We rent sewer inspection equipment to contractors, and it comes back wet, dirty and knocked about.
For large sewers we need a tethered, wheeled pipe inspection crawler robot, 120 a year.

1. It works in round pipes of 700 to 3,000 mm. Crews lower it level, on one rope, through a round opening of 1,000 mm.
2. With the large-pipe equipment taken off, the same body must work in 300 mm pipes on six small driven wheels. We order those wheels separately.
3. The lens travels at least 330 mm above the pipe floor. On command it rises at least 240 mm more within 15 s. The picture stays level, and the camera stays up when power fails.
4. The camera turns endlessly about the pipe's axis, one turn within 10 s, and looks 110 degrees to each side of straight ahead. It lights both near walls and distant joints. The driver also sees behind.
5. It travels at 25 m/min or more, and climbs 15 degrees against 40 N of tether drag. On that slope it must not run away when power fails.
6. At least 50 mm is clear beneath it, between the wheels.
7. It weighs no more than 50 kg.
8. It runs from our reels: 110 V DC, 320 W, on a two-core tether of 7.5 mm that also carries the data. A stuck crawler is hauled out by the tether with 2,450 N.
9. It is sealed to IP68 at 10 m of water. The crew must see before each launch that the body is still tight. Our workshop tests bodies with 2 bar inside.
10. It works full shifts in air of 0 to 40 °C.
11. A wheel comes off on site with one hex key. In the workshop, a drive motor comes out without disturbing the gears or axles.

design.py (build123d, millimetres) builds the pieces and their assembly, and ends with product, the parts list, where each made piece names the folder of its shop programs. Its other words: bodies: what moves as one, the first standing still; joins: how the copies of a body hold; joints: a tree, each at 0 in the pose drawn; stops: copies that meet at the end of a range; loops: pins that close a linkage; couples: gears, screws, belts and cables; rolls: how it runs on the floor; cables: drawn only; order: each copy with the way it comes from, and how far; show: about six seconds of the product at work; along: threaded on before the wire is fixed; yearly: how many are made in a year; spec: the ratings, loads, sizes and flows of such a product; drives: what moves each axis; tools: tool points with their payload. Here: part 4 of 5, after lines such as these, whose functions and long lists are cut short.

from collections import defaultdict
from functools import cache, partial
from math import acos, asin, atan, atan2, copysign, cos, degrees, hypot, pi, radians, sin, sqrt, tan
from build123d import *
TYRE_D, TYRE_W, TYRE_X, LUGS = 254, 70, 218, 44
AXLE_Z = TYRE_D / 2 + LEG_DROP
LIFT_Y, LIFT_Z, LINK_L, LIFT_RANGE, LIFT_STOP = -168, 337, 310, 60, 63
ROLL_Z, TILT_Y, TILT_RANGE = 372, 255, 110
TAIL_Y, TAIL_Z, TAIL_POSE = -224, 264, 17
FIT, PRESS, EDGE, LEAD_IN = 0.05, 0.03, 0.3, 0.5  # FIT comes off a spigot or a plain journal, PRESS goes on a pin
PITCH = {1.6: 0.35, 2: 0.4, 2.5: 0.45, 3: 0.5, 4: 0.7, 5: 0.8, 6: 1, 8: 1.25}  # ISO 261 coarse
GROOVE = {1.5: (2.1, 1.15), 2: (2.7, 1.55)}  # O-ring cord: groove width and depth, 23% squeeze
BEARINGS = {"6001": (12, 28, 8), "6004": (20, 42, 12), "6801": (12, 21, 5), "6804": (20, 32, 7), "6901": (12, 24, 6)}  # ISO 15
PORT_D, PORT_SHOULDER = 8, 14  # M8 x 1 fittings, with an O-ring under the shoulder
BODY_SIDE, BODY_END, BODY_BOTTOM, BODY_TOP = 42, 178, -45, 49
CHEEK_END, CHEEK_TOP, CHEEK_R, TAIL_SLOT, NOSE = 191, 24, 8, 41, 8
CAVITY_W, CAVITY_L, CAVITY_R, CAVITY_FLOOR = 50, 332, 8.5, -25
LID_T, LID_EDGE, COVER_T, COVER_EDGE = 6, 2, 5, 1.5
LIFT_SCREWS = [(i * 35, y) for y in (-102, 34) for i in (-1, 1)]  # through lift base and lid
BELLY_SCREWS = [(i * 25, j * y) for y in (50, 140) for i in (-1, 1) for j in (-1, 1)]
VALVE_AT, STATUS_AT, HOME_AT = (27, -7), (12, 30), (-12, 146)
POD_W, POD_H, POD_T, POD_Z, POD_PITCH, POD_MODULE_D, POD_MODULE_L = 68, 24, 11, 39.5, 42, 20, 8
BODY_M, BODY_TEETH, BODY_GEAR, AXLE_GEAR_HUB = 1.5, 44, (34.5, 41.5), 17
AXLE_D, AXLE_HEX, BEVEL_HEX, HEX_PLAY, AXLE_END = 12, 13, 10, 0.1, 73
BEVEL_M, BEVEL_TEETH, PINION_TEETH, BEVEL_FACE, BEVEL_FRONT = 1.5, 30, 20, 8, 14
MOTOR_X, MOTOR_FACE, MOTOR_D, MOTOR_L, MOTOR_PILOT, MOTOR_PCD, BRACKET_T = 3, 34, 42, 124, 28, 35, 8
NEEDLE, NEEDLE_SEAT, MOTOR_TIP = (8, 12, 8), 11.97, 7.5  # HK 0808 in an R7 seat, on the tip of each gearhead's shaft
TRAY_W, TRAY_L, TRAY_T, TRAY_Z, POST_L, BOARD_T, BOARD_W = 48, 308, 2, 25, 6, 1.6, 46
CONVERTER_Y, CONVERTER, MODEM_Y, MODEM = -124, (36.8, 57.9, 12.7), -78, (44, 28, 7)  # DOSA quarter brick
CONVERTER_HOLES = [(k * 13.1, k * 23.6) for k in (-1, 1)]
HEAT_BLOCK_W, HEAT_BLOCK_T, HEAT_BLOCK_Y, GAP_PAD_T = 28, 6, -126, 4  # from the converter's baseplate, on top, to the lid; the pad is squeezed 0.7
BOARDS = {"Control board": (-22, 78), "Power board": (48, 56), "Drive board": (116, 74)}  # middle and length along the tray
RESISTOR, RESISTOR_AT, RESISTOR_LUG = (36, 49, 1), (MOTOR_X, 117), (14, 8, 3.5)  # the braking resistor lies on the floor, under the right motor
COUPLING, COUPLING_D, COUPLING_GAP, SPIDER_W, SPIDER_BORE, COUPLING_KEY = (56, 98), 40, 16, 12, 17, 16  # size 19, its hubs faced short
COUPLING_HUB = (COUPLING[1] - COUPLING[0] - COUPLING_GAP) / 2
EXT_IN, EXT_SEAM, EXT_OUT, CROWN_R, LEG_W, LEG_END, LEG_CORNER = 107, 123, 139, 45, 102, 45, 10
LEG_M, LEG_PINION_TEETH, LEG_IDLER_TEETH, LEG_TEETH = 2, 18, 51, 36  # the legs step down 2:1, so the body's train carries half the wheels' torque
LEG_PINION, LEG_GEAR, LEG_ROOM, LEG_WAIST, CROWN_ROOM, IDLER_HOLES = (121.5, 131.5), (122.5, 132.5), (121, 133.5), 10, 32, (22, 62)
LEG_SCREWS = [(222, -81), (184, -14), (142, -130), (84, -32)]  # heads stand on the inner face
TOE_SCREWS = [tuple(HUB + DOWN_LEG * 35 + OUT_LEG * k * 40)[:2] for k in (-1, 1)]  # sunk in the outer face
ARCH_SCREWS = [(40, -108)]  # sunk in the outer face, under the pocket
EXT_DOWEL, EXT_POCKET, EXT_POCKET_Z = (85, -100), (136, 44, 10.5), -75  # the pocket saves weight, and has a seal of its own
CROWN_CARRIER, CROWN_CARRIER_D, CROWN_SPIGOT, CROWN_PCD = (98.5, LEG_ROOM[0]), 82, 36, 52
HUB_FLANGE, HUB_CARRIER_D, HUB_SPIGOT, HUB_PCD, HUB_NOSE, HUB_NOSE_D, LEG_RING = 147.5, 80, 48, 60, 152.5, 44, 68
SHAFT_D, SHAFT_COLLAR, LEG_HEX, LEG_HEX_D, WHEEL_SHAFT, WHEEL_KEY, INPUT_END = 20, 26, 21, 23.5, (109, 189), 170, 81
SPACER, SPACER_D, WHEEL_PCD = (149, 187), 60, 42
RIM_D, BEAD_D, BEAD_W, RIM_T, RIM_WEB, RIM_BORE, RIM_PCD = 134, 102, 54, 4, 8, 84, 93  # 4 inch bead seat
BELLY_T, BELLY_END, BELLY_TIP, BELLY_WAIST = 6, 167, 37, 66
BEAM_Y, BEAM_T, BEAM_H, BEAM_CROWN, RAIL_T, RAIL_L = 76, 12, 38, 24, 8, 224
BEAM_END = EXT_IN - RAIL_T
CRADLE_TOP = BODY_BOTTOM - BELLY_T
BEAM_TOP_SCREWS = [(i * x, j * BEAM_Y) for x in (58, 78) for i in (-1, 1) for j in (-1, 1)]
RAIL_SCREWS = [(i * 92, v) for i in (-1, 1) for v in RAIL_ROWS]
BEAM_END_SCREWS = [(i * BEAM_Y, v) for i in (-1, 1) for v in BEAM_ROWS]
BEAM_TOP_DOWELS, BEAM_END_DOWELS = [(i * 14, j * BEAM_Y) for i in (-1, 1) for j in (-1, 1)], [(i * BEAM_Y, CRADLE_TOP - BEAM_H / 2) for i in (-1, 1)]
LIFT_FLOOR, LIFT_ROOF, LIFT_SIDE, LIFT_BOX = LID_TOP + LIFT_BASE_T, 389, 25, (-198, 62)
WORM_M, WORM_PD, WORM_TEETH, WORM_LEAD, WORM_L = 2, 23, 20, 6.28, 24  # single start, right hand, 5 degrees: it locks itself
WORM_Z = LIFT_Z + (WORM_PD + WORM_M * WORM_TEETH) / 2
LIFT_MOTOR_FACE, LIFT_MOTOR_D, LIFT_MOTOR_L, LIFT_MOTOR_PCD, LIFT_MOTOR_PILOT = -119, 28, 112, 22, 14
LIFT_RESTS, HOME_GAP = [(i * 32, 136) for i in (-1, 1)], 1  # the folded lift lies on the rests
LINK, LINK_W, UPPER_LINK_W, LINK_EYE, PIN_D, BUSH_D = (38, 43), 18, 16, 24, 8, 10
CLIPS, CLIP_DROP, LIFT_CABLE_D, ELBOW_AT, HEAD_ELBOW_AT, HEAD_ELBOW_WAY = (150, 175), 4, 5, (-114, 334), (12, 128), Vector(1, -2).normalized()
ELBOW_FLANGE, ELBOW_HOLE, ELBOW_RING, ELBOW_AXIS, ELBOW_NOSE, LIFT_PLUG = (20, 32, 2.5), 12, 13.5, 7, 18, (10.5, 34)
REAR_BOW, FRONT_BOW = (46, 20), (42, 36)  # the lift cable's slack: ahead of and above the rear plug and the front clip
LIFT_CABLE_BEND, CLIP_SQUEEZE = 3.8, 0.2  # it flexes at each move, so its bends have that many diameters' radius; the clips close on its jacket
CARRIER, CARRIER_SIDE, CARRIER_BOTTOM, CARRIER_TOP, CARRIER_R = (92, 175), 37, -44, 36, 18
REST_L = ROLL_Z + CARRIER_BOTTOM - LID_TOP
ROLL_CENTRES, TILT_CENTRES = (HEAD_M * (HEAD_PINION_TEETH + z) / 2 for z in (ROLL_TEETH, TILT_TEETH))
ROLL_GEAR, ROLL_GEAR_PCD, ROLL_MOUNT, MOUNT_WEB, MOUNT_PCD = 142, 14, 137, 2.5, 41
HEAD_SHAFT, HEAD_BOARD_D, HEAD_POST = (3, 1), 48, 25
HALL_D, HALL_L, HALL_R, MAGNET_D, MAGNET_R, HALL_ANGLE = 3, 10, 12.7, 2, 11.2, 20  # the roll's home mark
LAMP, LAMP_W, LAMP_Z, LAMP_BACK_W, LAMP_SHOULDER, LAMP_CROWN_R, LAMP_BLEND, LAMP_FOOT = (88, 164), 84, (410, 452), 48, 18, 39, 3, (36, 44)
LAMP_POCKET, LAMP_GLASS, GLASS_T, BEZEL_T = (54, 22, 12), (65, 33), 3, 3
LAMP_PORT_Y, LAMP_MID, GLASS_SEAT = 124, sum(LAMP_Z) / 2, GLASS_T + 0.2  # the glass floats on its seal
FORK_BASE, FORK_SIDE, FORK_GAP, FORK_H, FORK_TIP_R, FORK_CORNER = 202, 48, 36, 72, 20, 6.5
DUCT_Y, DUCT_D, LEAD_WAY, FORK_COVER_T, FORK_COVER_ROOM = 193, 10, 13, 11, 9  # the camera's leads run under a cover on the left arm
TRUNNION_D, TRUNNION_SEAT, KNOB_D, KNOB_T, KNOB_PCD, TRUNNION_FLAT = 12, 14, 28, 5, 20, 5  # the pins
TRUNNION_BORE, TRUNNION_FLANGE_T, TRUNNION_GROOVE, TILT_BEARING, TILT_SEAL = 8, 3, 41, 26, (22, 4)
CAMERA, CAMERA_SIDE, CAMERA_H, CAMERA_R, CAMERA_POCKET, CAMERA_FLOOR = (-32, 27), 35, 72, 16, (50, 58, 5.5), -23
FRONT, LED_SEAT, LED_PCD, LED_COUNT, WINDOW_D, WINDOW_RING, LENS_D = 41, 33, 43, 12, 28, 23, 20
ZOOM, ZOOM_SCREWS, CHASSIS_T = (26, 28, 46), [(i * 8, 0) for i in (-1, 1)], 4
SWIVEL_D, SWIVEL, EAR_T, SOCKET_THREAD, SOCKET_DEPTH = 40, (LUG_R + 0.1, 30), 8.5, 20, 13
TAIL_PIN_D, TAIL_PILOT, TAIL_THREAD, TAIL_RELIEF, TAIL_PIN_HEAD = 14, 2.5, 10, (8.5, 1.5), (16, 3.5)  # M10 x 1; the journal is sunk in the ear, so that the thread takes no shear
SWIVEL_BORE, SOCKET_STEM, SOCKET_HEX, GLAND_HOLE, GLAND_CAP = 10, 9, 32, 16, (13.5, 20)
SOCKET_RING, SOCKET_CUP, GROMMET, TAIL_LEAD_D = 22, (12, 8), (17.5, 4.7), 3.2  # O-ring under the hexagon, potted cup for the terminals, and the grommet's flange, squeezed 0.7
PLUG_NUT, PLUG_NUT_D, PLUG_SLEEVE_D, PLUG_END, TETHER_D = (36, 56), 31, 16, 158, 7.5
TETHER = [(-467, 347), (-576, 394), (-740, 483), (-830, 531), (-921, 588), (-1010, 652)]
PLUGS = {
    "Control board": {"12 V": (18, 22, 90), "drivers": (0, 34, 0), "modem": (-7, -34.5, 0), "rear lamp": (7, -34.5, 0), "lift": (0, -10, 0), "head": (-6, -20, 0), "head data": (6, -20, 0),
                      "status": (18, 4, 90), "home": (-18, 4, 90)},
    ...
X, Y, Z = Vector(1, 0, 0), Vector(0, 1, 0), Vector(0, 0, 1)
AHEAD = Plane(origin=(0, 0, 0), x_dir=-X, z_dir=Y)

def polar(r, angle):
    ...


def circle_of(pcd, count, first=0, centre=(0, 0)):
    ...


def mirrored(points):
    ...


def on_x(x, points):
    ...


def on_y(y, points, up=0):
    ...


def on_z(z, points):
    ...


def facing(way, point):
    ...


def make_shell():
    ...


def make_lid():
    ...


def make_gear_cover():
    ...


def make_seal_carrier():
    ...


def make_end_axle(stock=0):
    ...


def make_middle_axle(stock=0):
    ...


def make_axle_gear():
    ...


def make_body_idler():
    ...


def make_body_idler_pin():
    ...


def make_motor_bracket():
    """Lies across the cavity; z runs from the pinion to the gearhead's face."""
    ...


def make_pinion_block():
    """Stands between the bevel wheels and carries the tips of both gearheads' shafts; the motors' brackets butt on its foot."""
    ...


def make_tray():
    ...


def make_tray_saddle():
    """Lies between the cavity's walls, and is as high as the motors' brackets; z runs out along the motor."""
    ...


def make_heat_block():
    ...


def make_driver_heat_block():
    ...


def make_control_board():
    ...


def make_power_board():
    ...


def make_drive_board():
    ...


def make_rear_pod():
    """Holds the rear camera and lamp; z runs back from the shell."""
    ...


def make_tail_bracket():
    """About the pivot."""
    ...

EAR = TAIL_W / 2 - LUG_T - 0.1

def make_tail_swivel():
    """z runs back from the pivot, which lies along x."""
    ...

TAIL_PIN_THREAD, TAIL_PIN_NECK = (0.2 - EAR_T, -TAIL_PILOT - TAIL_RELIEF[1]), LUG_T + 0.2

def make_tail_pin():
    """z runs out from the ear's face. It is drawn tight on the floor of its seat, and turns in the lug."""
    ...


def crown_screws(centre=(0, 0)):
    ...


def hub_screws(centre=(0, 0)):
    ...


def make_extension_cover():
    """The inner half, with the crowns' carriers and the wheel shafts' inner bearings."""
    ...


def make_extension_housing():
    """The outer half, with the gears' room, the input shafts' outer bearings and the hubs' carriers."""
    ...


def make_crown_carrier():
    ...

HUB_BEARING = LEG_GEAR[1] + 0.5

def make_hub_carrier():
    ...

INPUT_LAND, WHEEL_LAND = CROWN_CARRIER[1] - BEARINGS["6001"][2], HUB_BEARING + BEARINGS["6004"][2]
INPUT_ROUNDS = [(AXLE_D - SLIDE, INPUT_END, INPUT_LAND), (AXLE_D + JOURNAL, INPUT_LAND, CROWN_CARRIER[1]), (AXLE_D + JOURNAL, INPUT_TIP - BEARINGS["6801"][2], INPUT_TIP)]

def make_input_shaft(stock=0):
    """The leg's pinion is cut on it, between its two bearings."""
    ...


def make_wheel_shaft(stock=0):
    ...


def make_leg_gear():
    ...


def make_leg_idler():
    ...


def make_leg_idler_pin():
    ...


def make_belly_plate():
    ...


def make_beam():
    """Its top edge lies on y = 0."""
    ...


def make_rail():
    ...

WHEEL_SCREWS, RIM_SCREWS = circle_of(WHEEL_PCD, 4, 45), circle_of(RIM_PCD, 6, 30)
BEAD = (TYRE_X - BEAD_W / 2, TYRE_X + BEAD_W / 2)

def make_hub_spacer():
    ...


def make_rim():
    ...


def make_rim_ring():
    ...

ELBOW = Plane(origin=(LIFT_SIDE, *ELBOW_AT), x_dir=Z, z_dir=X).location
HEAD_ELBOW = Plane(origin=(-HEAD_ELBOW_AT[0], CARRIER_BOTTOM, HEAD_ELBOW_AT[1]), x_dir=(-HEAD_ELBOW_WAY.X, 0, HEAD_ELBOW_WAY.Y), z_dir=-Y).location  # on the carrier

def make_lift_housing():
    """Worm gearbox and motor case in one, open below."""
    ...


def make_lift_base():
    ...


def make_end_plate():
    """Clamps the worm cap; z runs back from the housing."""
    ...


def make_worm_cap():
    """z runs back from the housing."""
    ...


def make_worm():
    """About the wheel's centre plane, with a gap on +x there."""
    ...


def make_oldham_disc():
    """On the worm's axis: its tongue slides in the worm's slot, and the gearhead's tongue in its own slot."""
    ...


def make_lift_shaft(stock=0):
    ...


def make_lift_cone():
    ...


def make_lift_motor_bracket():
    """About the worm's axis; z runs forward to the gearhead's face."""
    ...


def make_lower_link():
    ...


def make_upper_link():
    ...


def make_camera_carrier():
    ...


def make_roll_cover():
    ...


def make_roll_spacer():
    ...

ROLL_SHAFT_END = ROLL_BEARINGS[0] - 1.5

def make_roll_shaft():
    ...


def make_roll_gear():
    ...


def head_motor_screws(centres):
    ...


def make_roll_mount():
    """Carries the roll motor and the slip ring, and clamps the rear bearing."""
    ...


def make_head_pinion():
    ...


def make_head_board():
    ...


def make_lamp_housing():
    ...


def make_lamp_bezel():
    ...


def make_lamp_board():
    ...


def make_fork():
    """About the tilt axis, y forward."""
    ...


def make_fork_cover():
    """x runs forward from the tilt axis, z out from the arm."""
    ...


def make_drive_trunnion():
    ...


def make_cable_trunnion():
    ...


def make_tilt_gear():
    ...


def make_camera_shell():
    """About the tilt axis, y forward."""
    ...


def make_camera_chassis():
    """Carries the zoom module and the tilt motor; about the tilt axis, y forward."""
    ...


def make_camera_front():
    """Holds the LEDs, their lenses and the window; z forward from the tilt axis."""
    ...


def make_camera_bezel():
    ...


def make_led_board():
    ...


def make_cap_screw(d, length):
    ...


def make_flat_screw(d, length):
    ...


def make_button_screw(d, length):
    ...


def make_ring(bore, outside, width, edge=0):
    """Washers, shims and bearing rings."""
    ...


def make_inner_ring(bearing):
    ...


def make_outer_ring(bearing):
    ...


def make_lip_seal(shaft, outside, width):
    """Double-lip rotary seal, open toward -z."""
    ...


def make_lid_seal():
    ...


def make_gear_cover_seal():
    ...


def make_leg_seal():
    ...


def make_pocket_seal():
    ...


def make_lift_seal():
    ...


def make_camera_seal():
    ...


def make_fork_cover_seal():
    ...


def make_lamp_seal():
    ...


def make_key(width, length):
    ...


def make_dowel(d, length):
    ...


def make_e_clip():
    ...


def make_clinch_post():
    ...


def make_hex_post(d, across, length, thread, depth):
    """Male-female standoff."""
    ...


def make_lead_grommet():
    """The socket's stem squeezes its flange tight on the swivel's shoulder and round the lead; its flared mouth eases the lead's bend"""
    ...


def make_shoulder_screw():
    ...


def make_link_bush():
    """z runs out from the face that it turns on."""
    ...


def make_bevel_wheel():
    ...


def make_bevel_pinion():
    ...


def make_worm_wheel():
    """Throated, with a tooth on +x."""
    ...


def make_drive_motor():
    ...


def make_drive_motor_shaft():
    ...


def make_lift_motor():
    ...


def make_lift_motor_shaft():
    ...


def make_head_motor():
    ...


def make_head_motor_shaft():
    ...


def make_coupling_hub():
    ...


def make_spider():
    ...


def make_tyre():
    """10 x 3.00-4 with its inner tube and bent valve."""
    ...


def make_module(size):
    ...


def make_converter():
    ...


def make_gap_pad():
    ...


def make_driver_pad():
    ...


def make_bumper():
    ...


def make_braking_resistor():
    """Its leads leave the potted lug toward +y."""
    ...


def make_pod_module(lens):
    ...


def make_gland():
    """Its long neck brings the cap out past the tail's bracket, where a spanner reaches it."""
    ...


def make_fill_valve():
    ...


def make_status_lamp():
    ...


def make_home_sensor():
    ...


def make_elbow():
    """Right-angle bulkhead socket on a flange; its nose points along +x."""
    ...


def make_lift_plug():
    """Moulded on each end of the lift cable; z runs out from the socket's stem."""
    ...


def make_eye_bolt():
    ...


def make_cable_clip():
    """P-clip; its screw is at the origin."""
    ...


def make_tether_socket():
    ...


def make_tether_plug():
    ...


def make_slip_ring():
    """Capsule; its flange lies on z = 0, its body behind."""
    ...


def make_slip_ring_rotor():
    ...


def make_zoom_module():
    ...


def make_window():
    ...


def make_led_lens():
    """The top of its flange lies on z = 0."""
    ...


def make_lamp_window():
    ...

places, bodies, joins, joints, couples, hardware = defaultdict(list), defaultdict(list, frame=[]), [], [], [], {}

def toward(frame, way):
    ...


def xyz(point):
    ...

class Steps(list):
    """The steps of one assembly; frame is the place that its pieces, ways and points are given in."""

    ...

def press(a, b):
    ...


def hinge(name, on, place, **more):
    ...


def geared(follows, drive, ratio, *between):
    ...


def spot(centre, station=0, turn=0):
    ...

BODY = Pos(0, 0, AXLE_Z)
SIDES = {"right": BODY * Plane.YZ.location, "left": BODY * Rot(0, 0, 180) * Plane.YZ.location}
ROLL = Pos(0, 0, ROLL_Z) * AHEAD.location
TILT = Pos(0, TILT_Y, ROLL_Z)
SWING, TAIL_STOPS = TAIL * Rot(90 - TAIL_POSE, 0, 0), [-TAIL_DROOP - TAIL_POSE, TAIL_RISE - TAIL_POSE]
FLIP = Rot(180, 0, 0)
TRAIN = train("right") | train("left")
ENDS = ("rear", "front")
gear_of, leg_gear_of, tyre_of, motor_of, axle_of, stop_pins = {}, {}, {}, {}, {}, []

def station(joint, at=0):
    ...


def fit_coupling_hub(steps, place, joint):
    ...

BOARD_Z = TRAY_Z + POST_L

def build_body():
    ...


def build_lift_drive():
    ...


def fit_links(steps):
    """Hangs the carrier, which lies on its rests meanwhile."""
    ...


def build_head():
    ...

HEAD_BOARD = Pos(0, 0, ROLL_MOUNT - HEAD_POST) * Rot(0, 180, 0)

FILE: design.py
def build_cradle():
    steps = Steps(BODY)
    steps.fit("Belly plate", Pos(0, 0, CRADLE_TOP))
    for k, end in zip((-1, 1), ENDS):
        unit = Steps(BODY)
        beam = unit.fit("Beam", Pos(0, k * BEAM_Y, CRADLE_TOP) * Plane.XZ.location)
        unit.dowels(6, 20, BELLY_T + 7, Z, on_z(CRADLE_TOP, [p for p in BEAM_TOP_DOWELS if p[1] * k > 0]), beam)
        for j in (-1, 1):
            unit.dowels(6, 20, RAIL_T + 6, X * j, on_x(j * BEAM_END, [p for p in BEAM_END_DOWELS if p[0] * k > 0]), beam)
        steps.group(f"{end} beam", unit, -Z, 16)
    steps.screws("Flat", 6, 16, Z, on_z(BODY_BOTTOM, BEAM_TOP_SCREWS))
    for frame in SIDES.values():
        side = Steps(frame)
        side.fit("Rail", way=Z, travel=16)
        side.screws("Flat", 6, 16, Z, on_z(EXT_IN, BEAM_END_SCREWS))
        steps.extend(side)
    return steps


def build_extension(side):
    """The legs hold no gas, so their seals' lips face the water."""
    steps, outside, frame = Steps(SIDES[side]), Steps(SIDES[side]), SIDES[side]
    cover = steps.fit("Extension cover")
    outside.fit("Extension housing")
    for end in ENDS:
        crown, between, wheel = (f"{side} {end} {name}" for name in ("axle", "leg idler", "wheel"))
        top, hub = TRAIN[crown][0], TRAIN[wheel][0]
        unit = Steps(frame)
        carrier = unit.fit("Crown carrier", spot(top))
        press(unit.fit("Lip seal 12x22", spot(top, CROWN_CARRIER[0] + 1), Z, 25), carrier)
        unit.o_ring(LEG_RING, 2, Z, (*top, EXT_IN), 18)
        steps.group(f"{crown} crown carrier", unit, -Z, 18)
        steps.screws("Cap", 4, 12, Z, on_z(LEG_ROOM[0] - 7, crown_screws(top)))
        unit = Steps(frame * station(crown))
        leg_gear_of[crown] = unit.fit("Input shaft", body=crown)
        for size, start, way, travel in (("6001", INPUT_LAND, -Z, 42), ("6801", INPUT_ROUNDS[-1][1], Z, 8)):
            press(unit.bearing(size, Pos(0, 0, start), way, travel, crown)[0], leg_gear_of[crown])
        steps.group(f"{crown} input", unit, Z, 45)
        fit_coupling_hub(steps, station(crown, COUPLING[1]) * FLIP, crown)
        press(steps.fit("Leg idler pin", station(between), Z, 16), cover)
        unit = Steps(frame)
        gear_of[between] = unit.fit("Leg idler", station(between), body=between)
        press(unit.bearing("6001", station(between, LEG_GEAR[1] - BEARINGS["6001"][2]), Z, 12, "frame", between)[1], gear_of[between])
        steps.group(between, unit, Z, 18)
        steps.fit("Leg idler shim", station(between, LEG_GEAR[1]), Z, 6)
        unit = Steps(frame * station(wheel))
        shaft = unit.fit("Wheel shaft", body=wheel)
        gear_of[wheel] = unit.fit("Leg gear", way=Z, travel=70, body=wheel)
        unit.fit("Shim", Pos(0, 0, LEG_GEAR[1]), Z, 60, wheel)
        for start, way, travel in ((WHEEL_SHAFT[0], -Z, 14), (HUB_BEARING, Z, 60)):
            press(unit.bearing("6004", Pos(0, 0, start), way, travel, wheel)[0], shaft)
        steps.group(f"{wheel} shaft", unit, Z, 28)
        unit = Steps(frame)
        carrier = unit.fit("Hub carrier", spot(hub))
        press(unit.fit("Lip seal 20x35", spot(hub, HUB_NOSE - 1) * FLIP, -Z, 22), carrier)
        unit.o_ring(LEG_RING, 2, -Z, (*hub, EXT_OUT), 10)
        outside.group(f"{wheel} carrier", unit, Z, 10)
        outside.screws("Flat", 4, 10, -Z, on_z(LEG_ROOM[1], hub_screws(hub)))
        outside.fit("Leg seal", Pos(0, 0, EXT_SEAM + GROOVE[2][1] - 1) * Rot(0, 180 * (hub[0] < 0), 0), -Z, 6)
    outside.fit("Pocket seal", Pos(0, 0, EXT_SEAM + GROOVE[2][1] - 1), -Z, 6)
    steps.dowels(6, 16, 7, Z, on_z(EXT_SEAM, mirrored([EXT_DOWEL])), cover)
    steps.group(f"{side} housing", outside, Z, 72)
    steps.screws("Cap", 5, 25, -Z, on_z(EXT_IN, mirrored(LEG_SCREWS)))
    steps.screws("Cap", 5, 16, Z, on_z(EXT_OUT - 8, mirrored(TOE_SCREWS + ARCH_SCREWS)))
    return steps


def fit_wheels(steps, side):
    for end in ENDS:
        joint = f"{side} {end} wheel"
        steps.key(6, 25, station(joint, WHEEL_KEY), SHAFT_D / 2 - 3.5, joint)
        wheel = Steps(SIDES[side] * station(joint), joint)
        rim = wheel.fit("Rim")
        tyre_of[joint] = wheel.fit("Tyre", Pos(0, 0, TYRE_X), Z, 70)
        press(tyre_of[joint], rim)
        wheel.fit("Rim ring", Pos(0, 0, BEAD[1]), Z, 20)
        wheel.screws("Button", 5, 12, Z, on_z(BEAD[1] + RIM_T, RIM_SCREWS))
        wheel.fit("Hub spacer", way=-Z, travel=10)
        wheel.screws("Cap", 6, 20, Z, on_z(SPACER[1] + RIM_WEB, WHEEL_SCREWS))
        steps.group(joint, wheel, Z, 45)
        steps.fit("Wheel washer", station(joint, SPACER[1] + RIM_WEB), Z, 70, joint)
        steps.screws("Cap", 8, 20, Z, [(*TRAIN[joint][0], SPACER[1] + RIM_WEB + 1.6)], joint)


def leg_teeth(joint):
    return {"axle": LEG_PINION_TEETH, "idler": LEG_IDLER_TEETH, "wheel": LEG_TEETH}[joint.split()[-1]]


def couple_side(side):
    chain = [f"{side} {name}" for name in ("rear wheel", "rear leg idler", "rear axle", "rear idler", "middle axle", "front idler", "front axle", "front leg idler", "front wheel")]
    for joint in chain:
        hinge(joint, "frame", facing(-X, (SIDES[side] * station(joint, TYRE_X if "wheel" in joint else LEG_GEAR[0] if "leg" in joint else BODY_GEAR[0])).position))
    for drive, follows in zip(chain, chain[1:]):
        in_leg = "leg" in drive + follows
        ratio, gears = (leg_teeth(drive) / leg_teeth(follows), gear_of | leg_gear_of) if in_leg else (1, gear_of)
        geared(follows, drive, -ratio, gears[follows], gears[drive])
    geared(f"{side} motor", chain[4], BEVEL_TEETH / PINION_TEETH * (1 if side == "left" else -1), gear_of[f"{side} motor"], gear_of[f"{side} bevel"])


def build_crawler():
    steps = build_body()
    top = Steps()
    top.group("lift drive", build_lift_drive(), Z, 10)  # held above the lid on its leads' loops while they are plugged in through the hatch
    top.screws("Cap", 4, 16, Z, on_z(LIFT_FLOOR, LIFT_SCREWS))
    top.group("head", build_head(), Z, 70)
    fit_links(top)
    steps.extend(top)
    steps.group("cradle", build_cradle(), -Z, 20)
    steps.screws("Flat", 6, 16, -Z, on_z(CRADLE_TOP, BELLY_SCREWS))
    for side, frame in SIDES.items():
        more = Steps(frame)
        more.group(f"{side} extension", build_extension(side), Z, 20)
        more.screws("Cap", 6, 18, -Z, on_z(BEAM_END, RAIL_SCREWS))
        fit_wheels(more, side)
        couple_side(side)
        steps.extend(more)
    plug = Steps(SWING, "tail")
    plug.fit("Tether plug", way=Z, travel=16)
    return steps + plug


order = build_crawler()



def cable(d, body, *corners, finish="black plastic", bend=3.3):
    """Runs straight from corner to corner, with bends of over three diameters. A body's name among the corners carries those after it."""
    points, owners, through = [], [], []
    for corner in corners:
        if isinstance(corner, str):
            body = corner
        else:
            points.append(Vector(corner)), owners.append(body)
    ways = [(b - a).normalized() for a, b in zip(points, points[1:])]
    for owner, point, come, go in zip(owners, points, ways[:1] + ways, ways + ways[-1:]):
        reach = bend * d * tan(radians(come.get_angle(go)) / 2)
        through += [[owner, xyz(point + way * k * reach), xyz(way)] for k, way in ((-1, come), (1, go))[reach < 0.1:]]
    return {"d": d, "finish": finish, "through": through}


def pair(d, *corners, apart=X):
    shifted = lambda k: [c if isinstance(c, str) else Vector(c) + apart * k * d / 2 for c in corners]
    return [cable(d, *shifted(k), finish=f"{colour} plastic") for k, colour in ((1, "red"), (-1, "black"))]


def riser(board, plug, lane):
    """From a socket on the tray up to a lane under the lid."""
    x, y, _ = PLUGS[board][plug]
    return [(x, y + BOARDS[board][0], z) for z in (AXLE_Z + BOARD_Z + BOARD_T, lane)]


def head_socket(plug, rise, along=0):
    """From a socket on the head board back toward the cover."""
    x, y, _ = PLUGS["Head board"][plug]
    return [(ROLL * HEAD_BOARD * Pos(x + along, y, BOARD_T + z)).position for z in (0, rise)]


def camera_socket(plug, rise, along=0):
    """From a socket on the LED board back into the camera."""
    x, y, turn = PLUGS["LED board"][plug]
    return [(TILT * AHEAD.location * spot((x, y), LED_SEAT - BOARD_T - z, turn) * Pos(along, 0)).position for z in (0, rise)]


def body_cables():
    high, low, rear, motor_top = AXLE_Z + BODY_TOP - 1.5, AXLE_Z + BODY_TOP - 3.5, -CAVITY_L / 2, AXLE_Z + 15
    converter, modem, pod = AXLE_Z + TRAY_Z + TRAY_T + CONVERTER[2], AXLE_Z + BOARD_Z + MODEM[2], AXLE_Z + POD_Z
    drop = lambda x, y, lane, end: [(x, y, lane), (x, y, end)]
    past_block = lambda k: [(k * (HEAT_BLOCK_W / 2 + 3), HEAT_BLOCK_Y + j * (HEAT_BLOCK_W / 2 + 4), low) for j in (-1, 1)]
    control, power, drive = (lambda plug, lane, board=board: riser(board, plug, lane) for board in BOARDS)
    loop = lambda x, z, far, turn: on_x(x, [(turn, LIFT_FLOOR + 6), (far, LIFT_FLOOR + 6), (far, z)])  # 120 mm or more to spare, in the lift's housing
    by_wall = lambda k, z, start, end: [(k * (CAVITY_W / 2 - 1.5), y, z) for y in (start, end)]  # past the relays
    lift_motor_end, motor_end, status = LIFT_MOTOR_FACE + LIFT_MOTOR_L - 5, MOTOR_FACE + MOTOR_L - 2, AXLE_Z + STATUS_AT[1]
    lug, floor, corner = RESISTOR_AT[1] + RESISTOR[1] / 2, AXLE_Z + CAVITY_FLOOR + 2, (CAVITY_W / 2 - 5, CAVITY_L / 2 - 5)
    return [
        *pair(1.5, "frame", (0, 6 - BODY_END, TAIL_Z), (0, rear + 3, TAIL_Z), (0, rear + 3, low), *past_block(1), *drop(9, MODEM_Y - 8, low, modem)),
        *pair(1.5, "frame", *drop(-7, CONVERTER_Y - 26, low, converter)[::-1], *past_block(-1), *drop(-9, MODEM_Y - 8, low, modem)),
        *pair(1.8, "frame", *drop(-13, CONVERTER_Y + 24, high, converter)[::-1], (-13, 20, high), *power("in", high)[::-1]),
        *pair(1.8, "frame", *power("36 V", high), *drive("36 V", high)[::-1]),
        *pair(1.8, "frame", *power("12 V", high), *control("12 V", high)[::-1]),
        *pair(1.5, "frame", *on_z(floor, [(MOTOR_X, lug), (MOTOR_X, lug + 7), corner]), (*corner, high), *by_wall(1, high, 149, 40), *power("brake", high)[::-1], apart=X + Z),
        cable(1.2, "frame", *control("drivers", high), (-6, 30, high), (-6, 78, high), *drive("signals", high)[::-1], finish="grey plastic"),
        *pair(1.5, "frame", *drive("right motor", high), *drop(MOTOR_X, motor_end, high, motor_top)),
        *pair(1.5, "frame", *drive("left motor", high), *by_wall(-1, high, 141.5, -135), *drop(-MOTOR_X, -motor_end, high, motor_top), apart=Y + Z),
        cable(1.4, "frame", *drive("right encoder", high), *drop(MOTOR_X - 5, motor_end, high, motor_top - 1), finish="grey plastic"),
        cable(1.4, "frame", *drive("left encoder", low - 0.5), *by_wall(-1, low - 0.5, 149, -142), *drop(-MOTOR_X - 5, -motor_end, low - 0.5, motor_top - 1), finish="grey plastic"),
        *pair(1.2, "frame", *control("modem", low), *drop(-7, MODEM_Y + 8, low, modem)),
        *pair(1.2, "frame", *on_x(-POD_PITCH / 2, [(rear, pod), (rear + 10, pod), (-110, low - 1)]), *drop(-17, MODEM_Y, low - 1, modem)),
        *pair(1, "frame", *on_x(POD_PITCH / 2, [(rear, pod), (rear + 10, pod), (-110, low - 2)]), *control("rear lamp", low - 2)[::-1]),
        *pair(1, "frame", *on_x(STATUS_AT[0], [(BODY_END + NOSE - 10, status), (-rear - 6, status)]), (17, -rear - 10, low), *by_wall(1, low, 143, -5), *control("status", low)[::-1]),
        *pair(1, "frame", (*HOME_AT, AXLE_Z + BODY_TOP), (*HOME_AT, low - 2), *by_wall(-1, low - 2, 143, -5), *control("home", low - 2)[::-1]),
        *pair(1.4, "frame", control("lift", low)[0], *loop(0, LIFT_Z + 8, -100, control("lift", low)[0][1]), *drop(0, lift_motor_end, LIFT_Z + 8, WORM_Z - 12)),
        *[lead for plug, x, z in (("head", -6, ELBOW_AT[1] + 2), ("head data", 6, ELBOW_AT[1] - 2))
          for lead in pair(1.5, "frame", control(plug, low)[0], *loop(x, z, 25, control(plug, low)[0][1]), (x, ELBOW_AT[0], z), (LIFT_SIDE - 4, ELBOW_AT[0], z), apart=X - Y)],
    ]


def lift_cable():
    """Eight cores, with a plug at each end and a bow at each pivot."""
    x, z, (first, last) = LINK[0] - LIFT_CABLE_D / 2 - 1, LIFT_Z + CLIP_DROP, (LIFT_Y + u for u in CLIPS)
    start, end = ((place * Pos(LIFT_PLUG[1], 0, ELBOW_AXIS)).position for place in (ELBOW, ROLL * HEAD_ELBOW))
    return cable(LIFT_CABLE_D, "frame", start, start + Z * REAR_BOW[1], start + Vector(0, *REAR_BOW), "lift", (x, first - 20, z), (x, first, z), (x, last, z), (x, last + 14, z), (x, last + FRONT_BOW[0], z + FRONT_BOW[1]),
                 "carrier", end + HEAD_ELBOW_WAY * 16, end, finish="light grey rubber", bend=LIFT_CABLE_BEND)


def head_cables():
    (x, y), board, gap = HEAD_ELBOW_AT, ROLL_MOUNT - HEAD_POST, ROLL_Z + HEAD_BOARD_D / 2 - 2
    over_board = lambda plug, x, along=0: [(x, board + 6, gap), (x, board - BOARD_T - 11, gap), *head_socket(plug, 11, along)[::-1]]
    arm = -FORK_SIDE - FORK_COVER_ROOM + 2.5
    ducts = lambda z: ["camera roll", *on_z(ROLL_Z + z, [(0, ROLL_SHAFT_END), (0, DUCT_Y), (arm, DUCT_Y), (arm, TILT_Y)]), "camera tilt"]
    across, side, low = X + Y, -CAMERA_POCKET[0] / 2 + 6, ROLL_Z - TILT_CENTRES
    inlet, zoom, tilt = (partial(camera_socket, plug) for plug in PLUGS["LED board"])
    hall = [(ROLL * spot(polar(HALL_R, HALL_ANGLE), ROLL_GEAR - HOME_GAP - HALL_L - back)).position for back in (0, 5)]
    return [
        *pair(1.2, "carrier", *on_x(x, [(y - 2, ROLL_Z + CARRIER_BOTTOM + 4), (y - 2, ROLL_Z + 15)]), *over_board("lift", 7)),
        *pair(1, "carrier", *on_x(x, [(y + 2, ROLL_Z + CARRIER_BOTTOM + 4), (y + 2, ROLL_Z + 17)]), *over_board("lift data", -6)),
        *pair(0.8, "carrier", *head_socket("roll", 7, -2.5), (5.2, board - BOARD_T - 7, ROLL_Z - ROLL_CENTRES + 3), apart=Z),
        *pair(0.8, "carrier", *hall, *over_board("roll", -3, 2.5)),
        *pair(1, "carrier", (0, LAMP[1] - LAMP_POCKET[2], LAMP_MID), *on_y(LAMP_PORT_Y, [(0, LAMP_MID), (0, gap)]), *over_board("lamp", 3)),
        *pair(1.2, "carrier", (0, ROLL_MOUNT - 20, ROLL_Z + 3), (0, board + 2, ROLL_Z + 6), *over_board("slip ring", 0)[1:]),
        # The slip ring's twelve leads all end in one plug on the LED board, which passes four on to the zoom module and six to the tilt motor and its encoder.
        *[lead for k in (-2.5, -1.5, -0.5, 0.5, 1.5, 2.5) for rise in [inlet(0)[0].Z + 0.8 * k]
          for lead in pair(0.8, *ducts(0.8 * k), *on_x(side - 0.8 * k, [(TILT_Y, ROLL_Z + 0.8 * k), (TILT_Y, rise), (TILT_Y - 12, rise)]), (-3 * k, TILT_Y - 12, rise), *inlet(12, 3 * k)[::-1], apart=across)],
        *[lead for k in (-1, 1) for z in [ROLL_Z - 10 + 1.25 * k]
          for lead in pair(0.8, "camera tilt", *zoom(12, 1.25 * k), *on_x(side - 3, [(TILT_Y + 8, z), (TILT_Y - 14, z)]), (-ZOOM[0] / 2, TILT_Y - 14, z), apart=Z)],
        *[lead for k in (-1, 0, 1) for z in [low + 2 * k]
          for lead in pair(0.8, "camera tilt", *tilt(12, 2.5 * k), (0, TILT_Y + 12, z), *on_x(side, [(TILT_Y + 12, z), (TILT_Y + 5, z)]), apart=Z)],
    ]


def tail_cables():
    along, gland_end = lambda station: (SWING * Pos(0, 0, station)).position, -BODY_END - GLAND_CAP[1]
    lead = cable(TAIL_LEAD_D, "frame", (0, gland_end, TAIL_Z), (0, 6 - BODY_END, TAIL_Z))  # 43 mm of it hang free, and bend to three diameters' radius when the tail stands upright
    lead["through"][:0] = [["tail", xyz(along(station)), xyz(toward(SWING, -Z))] for station in (SWIVEL[1] - SOCKET_STEM + SOCKET_CUP[1], SWIVEL[1] - SOCKET_DEPTH)]
    return [cable(TETHER_D, "tail", along(PLUG_END - 20), along(PLUG_END + 40), *on_x(0, TETHER), finish="#c8502d plastic"), lead]

# Rails:
#   110 V DC, 2.9 A, down the two-core tether, which also carries the data. It floats against earth; its isolating supply, 4 A fuse and insulation
#     monitor are in the reel, whose stop button cuts it, and with it every drive. Tail lead and gland to the modem, and through its filter to the converter.
#   36 V, 6.8 A rated and 7.9 A at most, from the converter, which limits at 9 A, to the power board and its 8 A fuse; 5.2 A of it on to the drive board, where a shunt
#     lets the controller hold it to 6.3 A. Both plugs have three 3 A pins a pole.
#     The converter can't take back what the wheels give in braking: 34 W down 15 degrees, 120 W at the tyres' grip. A chopper on the power board, behind the fuse and
#     without the controller, puts the 6.8 ohm braking resistor on the rail from 39.5 V until it is down to 38.3 V: 5.8 A, 230 W, "brake" (two 3 A pins a pole).
#   12 V, 4.4 A of 5, from the power board's step-down converter to the control board. Each branch is guarded there: the head's 2.7 A by a fast 3.5 A fuse
#     (two 2 A pins and cores a pole; so too for the 2.2 A that go on by the slip ring to the LED board), and modem, rear lamp, home sensor and top lamp by resettable fuses under their pins' 1 A.
#   3.3 V, 0.1 A each, from step-down converters on the control board and the head board; the drive board makes its own 12 V, 0.1 A, for gates and relays.
# Loads:
#   wheel motors, 2.6 A and 5.1 A at peak, which both get together up to a third of full speed: DRV8432 on the drive board (7 A, limit set to 5.8 A), "left motor" and
#     "right motor" (two pins a pole). Their encoders: "left encoder" and "right encoder", and on to the controller by "signals". Two relays drop out when the supply
#     or the controller fails, and short the motors: on 15 degrees the crawler then creeps at about 15 mm/s until the tether holds it.
#   lift motor, 0.8 A, and its encoder: DRV8871 on the control board, "lift"; its limit of 1.14 A keeps the lift to 24 N m. The worm holds the height;
#     the encoder is zeroed on the rests by the home sensor, "home".
#   roll and tilt motors, 0.3 A at peak, and their encoders: DRV8847 on the head board, "roll", and "slip ring" on to "tilt" on the LED board. After a clutch has slipped,
#     roll finds its centre by the Hall switch, "roll", and tilt by running the camera against the fork.
#   head LEDs, 21 W: "slip ring"; zoom camera, 3 W and one data pair: on from there by "zoom" on the LED board; top lamp: "lamp"; rear lamp: "rear lamp"; pressure lamp: "status"; rear camera: the modem's switch.
#   attitude sensor: on the control board. Body and head are each filled with dry gas, and each has a 30 bar pressure sensor on its board.
# Heat: the converter's 15 W and the wheel driver's 4 W (16 at peak) by gap pads and heat blocks into the lid, which presses them with about 80 N and 30 N against
#   the tray's saddles; the motors' by their brackets, and the braking resistor's through the cavity's floor, into the shell.
#   The LEDs' goes by vias and paste into the camera's front and its grooved, anodised shell, which sheds 0.45 W/K in still air and all of it in water;
#   a thermistor on their board dims them from 50 C, so that the zoom module stays under 60 C.
cables = [*tail_cables(), *body_cables(), lift_cable(), *head_cables()]


def made(name, material, finish, **more):
    return {name: {"folder": name.lower().replace(" ", "_"), "material": material, "finish": finish, **more}}


def thread(d, pitch, start, end, male=False):
    return {"male": male, "d": d, "pitch": pitch, "from": xyz(start), "to": xyz(end)}


def tapped_holes(d, depth, points, top=0):
    return [thread(d, PITCH[d], (x, y, top), (x, y, top - depth)) for x, y in points]


def stem(length):
    return [thread(8, 1, Z * 0, Z * -length, True)]


def bought(name, what, material, finish, **more):
    return {name: {"bought": what, "material": material, "finish": finish, **more}}


def unit(case, output, what, grams, finish, **more):
    return bought(case, what, "steel", finish, grams=grams[0], **more) | bought(output, what, "steel", "steel", grams=grams[1])


ALUMINIUM, STAINLESS, GEAR_STEEL, RUBBER = "aluminium 6061-T6", "stainless steel 304", "case-hardening steel 16MnCr5", "rubber NBR"
pieces = hardware
for name in ("Shell", "Lid", "Gear cover", "Seal carrier", "Motor bracket", "Rear pod", "Extension cover", "Extension housing", "Crown carrier", "Hub carrier", "Belly plate", "Beam", "Rail", "Hub spacer", "Rim", "Rim ring",
             "Lift housing", "Lift base", "End plate", "Worm cap", "Lift motor bracket", "Camera carrier", "Roll cover", "Roll spacer", "Roll mount", "Lamp housing", "Lamp bezel", "Fork", "Camera shell",
             "Camera chassis", "Camera front", "Camera bezel", "Heat block", "Driver heat block", "Pinion block", "Fork cover", "Tray saddle"):
    pieces |= made(name, ALUMINIUM, "aluminium")  # clear anodised; the stainless pieces are passivated
for name in ("Body idler pin", "Tail bracket", "Leg idler pin", "Lower link", "Upper link", "Roll shaft", "Drive trunnion", "Cable trunnion"):
    pieces |= made(name, STAINLESS, "stainless steel")
for name in ("End axle", "Middle axle", "Input shaft", "Wheel shaft", "Lift shaft"):
    pieces |= made(name, "stainless steel 420", "stainless steel")
for name in ("Axle gear", "Body idler", "Leg gear", "Leg idler", "Worm"):
    pieces |= made(name, GEAR_STEEL, "steel")
for name in ("Roll gear", "Tilt gear"):
    pieces |= made(name, "brass C360", "brass")
for name in (*BOARDS, "Head board", "LED board", "Lamp board"):
    pieces |= made(name, "FR4", "green")
pieces |= made("Tray", "aluminium 5052-H32", "aluminium") | made("Head pinion", STAINLESS, "stainless steel")
pieces |= made("Lift cone", "phosphor bronze", "nickel") | made("Oldham disc", "phosphor bronze", "bronze")
pieces |= made("Tail swivel", STAINLESS, "stainless steel", threads=[thread(TAIL_THREAD, 1, X * k * (EAR - TAIL_PILOT), X * k * (EAR - EAR_T)) for k in (-1, 1)])
pieces |= made("Tail pin", STAINLESS, "stainless steel", threads=[thread(TAIL_THREAD, 1, *[Z * z for z in TAIL_PIN_THREAD[::-1]], True)])
for name, cord in (("Lid seal", 2), ("Gear cover seal", 2), ("Leg seal", 2), ("Pocket seal", 2), ("Lift seal", 1.5), ("Camera seal", 1.5), ("Lamp seal", 1.5), ("Fork cover seal", 1.5)):
    pieces |= bought(name, f"O-ring, {cord} mm cord, NBR 70", RUBBER, "black rubber")
for size, width in (("12x22", 4), ("14x22", 4), ("20x35", 6), ("22x30", 4)):
    pieces |= bought(f"Lip seal {size}", f"double-lip rotary shaft seal {size}x{width}, NBR, 3 bar", RUBBER, "black rubber")
pieces |= {"E-clip": {"bought": "DIN6799 7"}, "Clinch standoff": {"bought": f"STANDOFF M3x{POST_L}"}, "Wheel washer": {"bought": "ISO7089 M8", "finish": "stainless steel"}}
pieces |= unit("Drive motor", "Drive motor shaft", "DC motor 36 V 80 W with 42 mm planetary gearhead 63:1, D shaft with a hardened 8 mm tip, and Hall encoder", (920, 16), "black paint", threads=tapped_holes(4, 8, circle_of(MOTOR_PCD, 4, 45)))
pieces |= unit("Lift motor", "Lift motor shaft", "DC motor 12 V 15 W with 28 mm planetary gearhead 531:1 and Hall encoder", (300, 7), "steel", threads=tapped_holes(3, 6, circle_of(LIFT_MOTOR_PCD, 4, 45)))
pieces |= unit("Head motor", "Head motor shaft", "DC motor 12 V 1.5 W with 12 mm planetary gearhead 256:1, encoder and 0.3 N m slip clutch", (24, 1), "steel", threads=tapped_holes(1.6, 3.5, head_motor_screws(0)))
pieces |= unit("Slip ring", "Slip ring rotor", "capsule slip ring 12.5 mm, 12 ways 2 A", (9, 2), "black plastic")
pieces |= bought("Bevel wheel", f"straight bevel gear m{BEVEL_M} z{BEVEL_TEETH}, case-hardened, hexagon bore", GEAR_STEEL, "blackened steel")
pieces |= bought("Bevel pinion", f"straight bevel gear m{BEVEL_M} z{PINION_TEETH}, case-hardened, D bore", GEAR_STEEL, "blackened steel")
pieces |= bought("Worm wheel", f"throated worm wheel m{WORM_M} z{WORM_TEETH} for a {WORM_PD} mm single-start worm, aluminium bronze, hexagon bore", "bronze", "bronze")
pieces |= bought("Needle bearing", "drawn-cup needle bearing HK 0808, 8 x 12 x 8", "steel", "steel")
pieces |= bought("Coupling hub", "jaw coupling hub size 19, 40 mm, bore 12 with keyway", "steel C45", "nickel", threads=[thread(4, PITCH[4], (COUPLING_D / 2, 0, COUPLING_HUB / 2), (AXLE_D / 2, 0, COUPLING_HUB / 2))])
pieces |= bought("Coupling spider", "jaw coupling spider size 19, polyurethane 98 Shore A, 17 N m and 34 at peak", "TPU", "#c8285a plastic")
pieces |= bought("Tyre", "pneumatic tyre 10 x 3.00-4 with inner tube", "rubber NR", "black rubber", grams=1200)
pieces |= bought("Converter", "DC/DC converter, quarter brick with flying leads, 110 V to 36 V 300 W, current-limited", "aluminium", "black plastic", grams=85, threads=tapped_holes(3, 6, CONVERTER_HOLES, 6))
pieces |= bought("Gap pad", "self-adhesive thermal gap pad 28 x 28 x 4, 5 W/mK", "silicone", "light grey rubber")
pieces |= bought("Driver gap pad", "self-adhesive thermal gap pad 20 x 12 x 2.5, 5 W/mK", "silicone", "light grey rubber")
pieces |= bought("Board rest", "self-adhesive flat bumper 19 x 4.1, polyurethane 70 Shore A", "TPU", "black rubber")
pieces |= bought("Braking resistor", "thick-film braking resistor on steel with flying leads, 6.8 ohm, 180 W on a heat sink and 1 kW at peak", STAINLESS, "blue paint", grams=16)
pieces |= bought("Modem", "power-line modem module with 3 A line filter and two single-pair Ethernet ports, 12 V 2 W", "FR4", "blue plastic", grams=18)
pieces |= bought("Rear camera", "sealed IP camera module 20 mm, 12 V 1 W, IP68", "glass", "#14182c plastic", grams=10)
pieces |= bought("Rear lamp", "sealed LED lamp module 20 mm, 12 V 3 W, IP68", "glass", "white plastic", grams=8)
pieces |= bought("Zoom module", "zoom block camera 8 MP, Ethernet, 12 V 3 W", "ABS", "black plastic", grams=70, threads=tapped_holes(3, 6, ZOOM_SCREWS, 6))
pieces |= bought("Camera window", "toughened glass disc 28 x 3", "glass", "clear") | bought("Lamp window", "toughened glass 65 x 33 x 3", "glass", "clear")
for name, beam in (("Spot lens", 15), ("Flood lens", 60)):
    pieces |= bought(name, f"flanged collimator lens 7 mm, {beam} degrees", "PC", "clear")
pieces |= bought("Tail gland", "long-necked cable gland M8 x 1, IP68", "brass", "nickel", threads=stem(6))
pieces |= bought("Fill valve", "gas fill valve M8 x 1 with slotted sealing cap", STAINLESS, "stainless steel", threads=stem(8))
pieces |= bought("Pressure lamp", "sealed red and green LED indicator M8 x 1, 2 V 6 mA", "brass", "nickel", threads=stem(10))
pieces |= bought("Home sensor", "inductive proximity sensor M8 x 1, 2 mm on all metals, NPN, 12 V, IP68", STAINLESS, "stainless steel", threads=stem(LID_T))
ELBOW_THREAD = (LIFT_PLUG[0], ELBOW_NOSE)
pieces |= bought("Cable elbow", "right-angle flange socket M8 x 1, 8 pins 2 A, with flying leads, IP68", STAINLESS, "stainless steel", threads=[thread(PORT_D, 1, *[(x, 0, ELBOW_AXIS) for x in ELBOW_THREAD[::-1]], True)])
pieces |= bought("Lift plug", "moulded plug M8 x 1 with ring nut, 8 pins 2 A, IP68", "TPU", "light grey rubber", threads=[thread(PORT_D, 1, *[Z * z for z in ELBOW_THREAD])])
pieces |= bought("Lowering eye", "eye bolt M6, 16 mm eye, 75 kg", STAINLESS, "stainless steel", threads=[thread(6, 1, Z * 0, Z * -11, True)])
pieces |= bought("Lead grommet", "flanged sealing grommet for a 10 mm bore and a 3.2 mm cable, NBR 60", RUBBER, "black rubber")
pieces |= bought("Socket potting", "two-part polyurethane potting resin for underwater cable ends", "TPU", "black rubber")
pieces |= bought("Lead sleeve", "silicone sleeve for an 8 mm bore, 26 long", "silicone", "white rubber")
pieces |= bought("Hall switch", "unipolar Hall switch moulded in a 3 x 10 barrel, 3.3 V", "PBT-GF30", "black plastic") | bought("Home magnet", "neodymium magnet 2 x 2", "steel", "nickel")
pieces |= bought("Lift rest", f"hexagon standoff M4 x {REST_L}, male-female", STAINLESS, "stainless steel", threads=[thread(4, PITCH[4], Z * 0, Z * -5, True)])
pieces |= bought("Cable clip", "P-clip for 5 mm cable", STAINLESS, "stainless steel")
pieces |= bought("Tether socket", "underwater bulkhead socket M20 x 1, 2 pins, keyed", STAINLESS, "stainless steel",
                 threads=[thread(SOCKET_THREAD, 1, Z * SWIVEL[1], Z * (SWIVEL[1] - SOCKET_STEM), True), thread(24, 1.5, Z * PLUG_NUT[0], Z * (PLUG_NUT[0] + 12), True)])
pieces |= bought("Tether plug", "underwater plug, 2 pins, with ring nut and aramid termination sleeve, 250 kg", STAINLESS, "stainless steel", grams=210, threads=[thread(24, 1.5, Z * PLUG_NUT[0], Z * (PLUG_NUT[0] + 12))])
pieces |= bought("Shoulder screw", "low-head shoulder screw 8 x 6 (+0.25), M6, with locking patch", STAINLESS, "stainless steel", threads=[thread(6, 1, Z * 0, Z * -6, True)])
pieces |= bought("Pivot post", "hexagon standoff M6 x 12, male-female", STAINLESS, "stainless steel", threads=[thread(6, 1, Z * 0, Z * -6, True), thread(6, 1, Z * 12, Z * 3)])
pieces |= bought("Board post", f"hexagon standoff M3 x {HEAD_POST}, male-female", "brass", "brass", threads=[thread(3, 0.5, Z * 0, Z * -6, True), thread(3, 0.5, Z * HEAD_POST, Z * (HEAD_POST - 7))])
pieces |= bought("Link bush", "flanged wrapped bush 8 x 10 x 5.5, PTFE-lined bronze", "phosphor bronze", "bronze")
pieces |= bought("Link washer", "washer DIN 9021 M5", STAINLESS, "stainless steel")
pieces |= bought("Shim", "shim washer DIN 988 20 x 26 x 0.5", "steel", "steel")
pieces |= bought("Body idler shim", "shim washer 12 x 15 x 0.5", "steel", "steel") | bought("Leg idler shim", "shim washer 12 x 15 x 1", "steel", "steel")


def copies(name, piece):
    return [place * piece for place in places[name]]


if __name__ == "__main__":
    assembly = Compound(children=[
        *copies("Shell", make_shell()),  # Shell
        *copies("End axle", make_end_axle()),  # End axle
        *copies("Middle axle", make_middle_axle()),  # Middle axle
        *copies("Motor bracket", make_motor_bracket()),  # Motor bracket
        *copies("Pinion block", make_pinion_block()),  # Pinion block
        *copies("Body idler pin", make_body_idler_pin()),  # Body idler pin
        *copies("Body idler", make_body_idler()),  # Body idler
        *copies("Gear cover", make_gear_cover()),  # Gear cover
        *copies("Axle gear", make_axle_gear()),  # Axle gear
        *copies("Seal carrier", make_seal_carrier()),  # Seal carrier
        *copies("Tray", make_tray()),  # Tray
        *copies("Tray saddle", make_tray_saddle()),  # Tray saddle
        *copies("Control board", make_control_board()),  # Control board
        *copies("Power board", make_power_board()),  # Power board
        *copies("Drive board", make_drive_board()),  # Drive board
        *copies("Lid", make_lid()),  # Lid
        *copies("Heat block", make_heat_block()),  # Heat block
        *copies("Driver heat block", make_driver_heat_block()),  # Driver heat block
        *copies("Rear pod", make_rear_pod()),  # Rear pod
        *copies("Tail bracket", make_tail_bracket()),  # Tail bracket
        *copies("Tail swivel", make_tail_swivel()),  # Tail swivel
        *copies("Tail pin", make_tail_pin()),  # Tail pin
        *copies("Lift housing", make_lift_housing()),  # Lift housing
        *copies("Worm", make_worm()),  # Worm
        *copies("Oldham disc", make_oldham_disc()),  # Oldham disc
        *copies("Worm cap", make_worm_cap()),  # Worm cap
        *copies("End plate", make_end_plate()),  # End plate
        *copies("Lift shaft", make_lift_shaft()),  # Lift shaft
        *copies("Lift cone", make_lift_cone()),  # Lift cone
        *copies("Lift motor bracket", make_lift_motor_bracket()),  # Lift motor bracket
        *copies("Lift base", make_lift_base()),  # Lift base
        *copies("Camera carrier", make_camera_carrier()),  # Camera carrier
        *copies("Roll spacer", make_roll_spacer()),  # Roll spacer
        *copies("Roll shaft", make_roll_shaft()),  # Roll shaft
        *copies("Roll gear", make_roll_gear()),  # Roll gear
        *copies("Roll mount", make_roll_mount()),  # Roll mount
        *copies("Head pinion", make_head_pinion()),  # Head pinion
        *copies("Head board", make_head_board()),  # Head board
        *copies("Roll cover", make_roll_cover()),  # Roll cover
        *copies("Fork", make_fork()),  # Fork
        *copies("Camera shell", make_camera_shell()),  # Camera shell
        *copies("Camera chassis", make_camera_chassis()),  # Camera chassis
        *copies("Tilt gear", make_tilt_gear()),  # Tilt gear
        *copies("Drive trunnion", make_drive_trunnion()),  # Drive trunnion
        *copies("Cable trunnion", make_cable_trunnion()),  # Cable trunnion
        *copies("Fork cover", make_fork_cover()),  # Fork cover
        *copies("Camera front", make_camera_front()),  # Camera front
        *copies("LED board", make_led_board()),  # LED board
        *copies("Camera bezel", make_camera_bezel()),  # Camera bezel
        *copies("Lamp housing", make_lamp_housing()),  # Lamp housing
        *copies("Lamp board", make_lamp_board()),  # Lamp board
        *copies("Lamp bezel", make_lamp_bezel()),  # Lamp bezel
        *copies("Lower link", make_lower_link()),  # Lower link
        *copies("Upper link", make_upper_link()),  # Upper link
        *copies("Belly plate", make_belly_plate()),  # Belly plate
        *copies("Beam", make_beam()),  # Beam
        *copies("Rail", make_rail()),  # Rail
        *copies("Extension cover", make_extension_cover()),  # Extension cover
        *copies("Extension housing", make_extension_housing()),  # Extension housing
        *copies("Crown carrier", make_crown_carrier()),  # Crown carrier
        *copies("Input shaft", make_input_shaft()),  # Input shaft
        *copies("Leg gear", make_leg_gear()),  # Leg gear
        *copies("Leg idler pin", make_leg_idler_pin()),  # Leg idler pin
        *copies("Leg idler", make_leg_idler()),  # Leg idler
        *copies("Wheel shaft", make_wheel_shaft()),  # Wheel shaft
        *copies("Hub carrier", make_hub_carrier()),  # Hub carrier
        *copies("Rim", make_rim()),  # Rim
        *copies("Rim ring", make_rim_ring()),  # Rim ring
        *copies("Hub spacer", make_hub_spacer()),  # Hub spacer
        *copies("Bevel wheel", make_bevel_wheel()),  # Bevel wheel
        *copies("E-clip", make_e_clip()),  # E-clip
        *copies("Drive motor", make_drive_motor()),  # Drive motor
        *copies("Drive motor shaft", make_drive_motor_shaft()),  # Drive motor shaft
        *copies("Bevel pinion", make_bevel_pinion()),  # Bevel pinion
        *copies("Needle bearing", make_ring(*NEEDLE, EDGE)),  # Needle bearing
        *copies("Lip seal 12x22", make_lip_seal(12, 22, 4)),  # Lip seal 12x22
        *copies("Gear cover seal", make_gear_cover_seal()),  # Gear cover seal
        *copies("Coupling hub", make_coupling_hub()),  # Coupling hub
        *copies("Coupling spider", make_spider()),  # Coupling spider
        *copies("Clinch standoff", make_clinch_post()),  # Clinch standoff
        *copies("Converter", make_converter()),  # Converter
        *copies("Gap pad", make_gap_pad()),  # Gap pad
        *copies("Driver gap pad", make_driver_pad()),  # Driver gap pad
        *copies("Board rest", make_bumper()),  # Board rest
        *copies("Braking resistor", make_braking_resistor()),  # Braking resistor
        *copies("Modem", make_module(MODEM)),  # Modem
        *copies("Lid seal", make_lid_seal()),  # Lid seal
        *copies("Home sensor", make_home_sensor()),  # Home sensor
        *copies("Lift rest", make_hex_post(4, 7, REST_L, 5, 8)),  # Lift rest
        *copies("Fill valve", make_fill_valve()),  # Fill valve
        *copies("Pressure lamp", make_status_lamp()),  # Pressure lamp
        *copies("Lowering eye", make_eye_bolt()),  # Lowering eye
        *copies("Tail gland", make_gland()),  # Tail gland
        *copies("Rear camera", make_pod_module(10)),  # Rear camera
        *copies("Rear lamp", make_pod_module(15)),  # Rear lamp
        *copies("Shoulder screw", make_shoulder_screw()),  # Shoulder screw
        *copies("Lead grommet", make_lead_grommet()),  # Lead grommet
        *copies("Tether socket", make_tether_socket()),  # Tether socket
        *copies("Socket potting", make_ring(TAIL_LEAD_D, SOCKET_CUP[0] - FIT, SOCKET_CUP[1])),  # Socket potting
        *copies("Pivot post", make_hex_post(6, 10, 12, 6, 9)),  # Pivot post
        *copies("Worm wheel", make_worm_wheel()),  # Worm wheel
        *copies("Cable elbow", make_elbow()),  # Cable elbow
        *copies("Lift plug", make_lift_plug()),  # Lift plug
        *copies("Lift motor", make_lift_motor()),  # Lift motor
        *copies("Lift motor shaft", make_lift_motor_shaft()),  # Lift motor shaft
        *copies("Lift seal", make_lift_seal()),  # Lift seal
        *copies("Lip seal 22x30", make_lip_seal(22, 30, 4)),  # Lip seal 22x30
        *copies("Home magnet", make_dowel(MAGNET_D - FIT, MAGNET_D)),  # Home magnet
        *copies("Hall switch", make_dowel(HALL_D, HALL_L)),  # Hall switch
        *copies("Head motor", make_head_motor()),  # Head motor
        *copies("Head motor shaft", make_head_motor_shaft()),  # Head motor shaft
        *copies("Slip ring", make_slip_ring()),  # Slip ring
        *copies("Slip ring rotor", make_slip_ring_rotor()),  # Slip ring rotor
        *copies("Board post", make_hex_post(3, 5, HEAD_POST, 6, 7)),  # Board post
        *copies("Lip seal 14x22", make_lip_seal(TRUNNION_SEAT, *TILT_SEAL)),  # Lip seal 14x22
        *copies("Zoom module", make_zoom_module()),  # Zoom module
        *copies("Lead sleeve", make_ring(TRUNNION_BORE - 1.5, TRUNNION_BORE + 0.15, 26)),  # Lead sleeve
        *copies("Fork cover seal", make_fork_cover_seal()),  # Fork cover seal
        *copies("Camera seal", make_camera_seal()),  # Camera seal
        *copies("Camera window", make_window()),  # Camera window
        *copies("Spot lens", make_led_lens()),  # Spot lens
        *copies("Flood lens", make_led_lens()),  # Flood lens
        *copies("Lamp seal", make_lamp_seal()),  # Lamp seal
        *copies("Lamp window", make_lamp_window()),  # Lamp window
        *copies("Link bush", make_link_bush()),  # Link bush
        *copies("Cable clip", make_cable_clip()),  # Cable clip
        *copies("Link washer", make_ring(5.3, 15, 1.2)),  # Link washer
        *copies("Shim", make_ring(20.05, 26, 0.5)),  # Shim
        *copies("Body idler shim", make_ring(12.05, 15, 0.5)),  # Body idler shim
        *copies("Leg idler shim", make_ring(12.05, 15, 1)),  # Leg idler shim
        *copies("Lip seal 20x35", make_lip_seal(20, 35, 6)),  # Lip seal 20x35
        *copies("Leg seal", make_leg_seal()),  # Leg seal
        *copies("Pocket seal", make_pocket_seal()),  # Pocket seal
        *copies("Dowel 3x8", make_dowel(3, 8)),  # Dowel 3x8
        *copies("Dowel 4x10", make_dowel(4, 10)),  # Dowel 4x10
        *copies("Dowel 6x16", make_dowel(6, 16)),  # Dowel 6x16
        *copies("Dowel 6x20", make_dowel(6, 20)),  # Dowel 6x20
        *copies("Tyre", make_tyre()),  # Tyre
        *copies("Wheel washer", make_ring(8.4, 16, 1.6)),  # Wheel washer
        *copies("Tether plug", make_tether_plug()),  # Tether plug
        *copies("Bearing 6001 inner", make_inner_ring("6001")),  # Bearing 6001 inner
        *copies("Bearing 6001 outer", make_outer_ring("6001")),  # Bearing 6001 outer
        *copies("Bearing 6004 inner", make_inner_ring("6004")),  # Bearing 6004 inner
        *copies("Bearing 6004 outer", make_outer_ring("6004")),  # Bearing 6004 outer
        *copies("Bearing 6801 inner", make_inner_ring("6801")),  # Bearing 6801 inner
        *copies("Bearing 6801 outer", make_outer_ring("6801")),  # Bearing 6801 outer
        *copies("Bearing 6804 inner", make_inner_ring("6804")),  # Bearing 6804 inner
        *copies("Bearing 6804 outer", make_outer_ring("6804")),  # Bearing 6804 outer
        *copies("Bearing 6901 inner", make_inner_ring("6901")),  # Bearing 6901 inner
        *copies("Bearing 6901 outer", make_outer_ring("6901")),  # Bearing 6901 outer
        *copies("Button screw M3x10", make_button_screw(3, 10)),  # Button screw M3x10
        *copies("Button screw M3x6", make_button_screw(3, 6)),  # Button screw M3x6
        *copies("Button screw M3x8", make_button_screw(3, 8)),  # Button screw M3x8
        *copies("Button screw M5x10", make_button_screw(5, 10)),  # Button screw M5x10
        *copies("Button screw M5x12", make_button_screw(5, 12)),  # Button screw M5x12
        *copies("Cap screw M1.6x5", make_cap_screw(1.6, 5)),  # Cap screw M1.6x5
        *copies("Cap screw M2.5x8", make_cap_screw(2.5, 8)),  # Cap screw M2.5x8
        *copies("Cap screw M2x4", make_cap_screw(2, 4)),  # Cap screw M2x4
        *copies("Cap screw M2x5", make_cap_screw(2, 5)),  # Cap screw M2x5
        *copies("Cap screw M3x12", make_cap_screw(3, 12)),  # Cap screw M3x12
        *copies("Cap screw M3x18", make_cap_screw(3, 18)),  # Cap screw M3x18
        *copies("Cap screw M3x25", make_cap_screw(3, 25)),  # Cap screw M3x25
        *copies("Cap screw M3x8", make_cap_screw(3, 8)),  # Cap screw M3x8
        *copies("Cap screw M4x12", make_cap_screw(4, 12)),  # Cap screw M4x12
        *copies("Cap screw M4x16", make_cap_screw(4, 16)),  # Cap screw M4x16
        *copies("Cap screw M4x30", make_cap_screw(4, 30)),  # Cap screw M4x30
        *copies("Cap screw M4x40", make_cap_screw(4, 40)),  # Cap screw M4x40
        *copies("Cap screw M4x50", make_cap_screw(4, 50)),  # Cap screw M4x50
        *copies("Cap screw M5x14", make_cap_screw(5, 14)),  # Cap screw M5x14
        *copies("Cap screw M5x16", make_cap_screw(5, 16)),  # Cap screw M5x16
        *copies("Cap screw M5x25", make_cap_screw(5, 25)),  # Cap screw M5x25
        *copies("Cap screw M6x18", make_cap_screw(6, 18)),  # Cap screw M6x18
        *copies("Cap screw M6x20", make_cap_screw(6, 20)),  # Cap screw M6x20
        *copies("Cap screw M8x20", make_cap_screw(8, 20)),  # Cap screw M8x20
        *copies("Flat screw M3x10", make_flat_screw(3, 10)),  # Flat screw M3x10
        *copies("Flat screw M3x12", make_flat_screw(3, 12)),  # Flat screw M3x12
        *copies("Flat screw M3x16", make_flat_screw(3, 16)),  # Flat screw M3x16
        *copies("Flat screw M3x8", make_flat_screw(3, 8)),  # Flat screw M3x8
        *copies("Flat screw M4x10", make_flat_screw(4, 10)),  # Flat screw M4x10
        *copies("Flat screw M4x12", make_flat_screw(4, 12)),  # Flat screw M4x12
        *copies("Flat screw M4x14", make_flat_screw(4, 14)),  # Flat screw M4x14
        *copies("Flat screw M6x16", make_flat_screw(6, 16)),  # Flat screw M6x16
        *copies("Key 4x16", make_key(4, 16)),  # Key 4x16
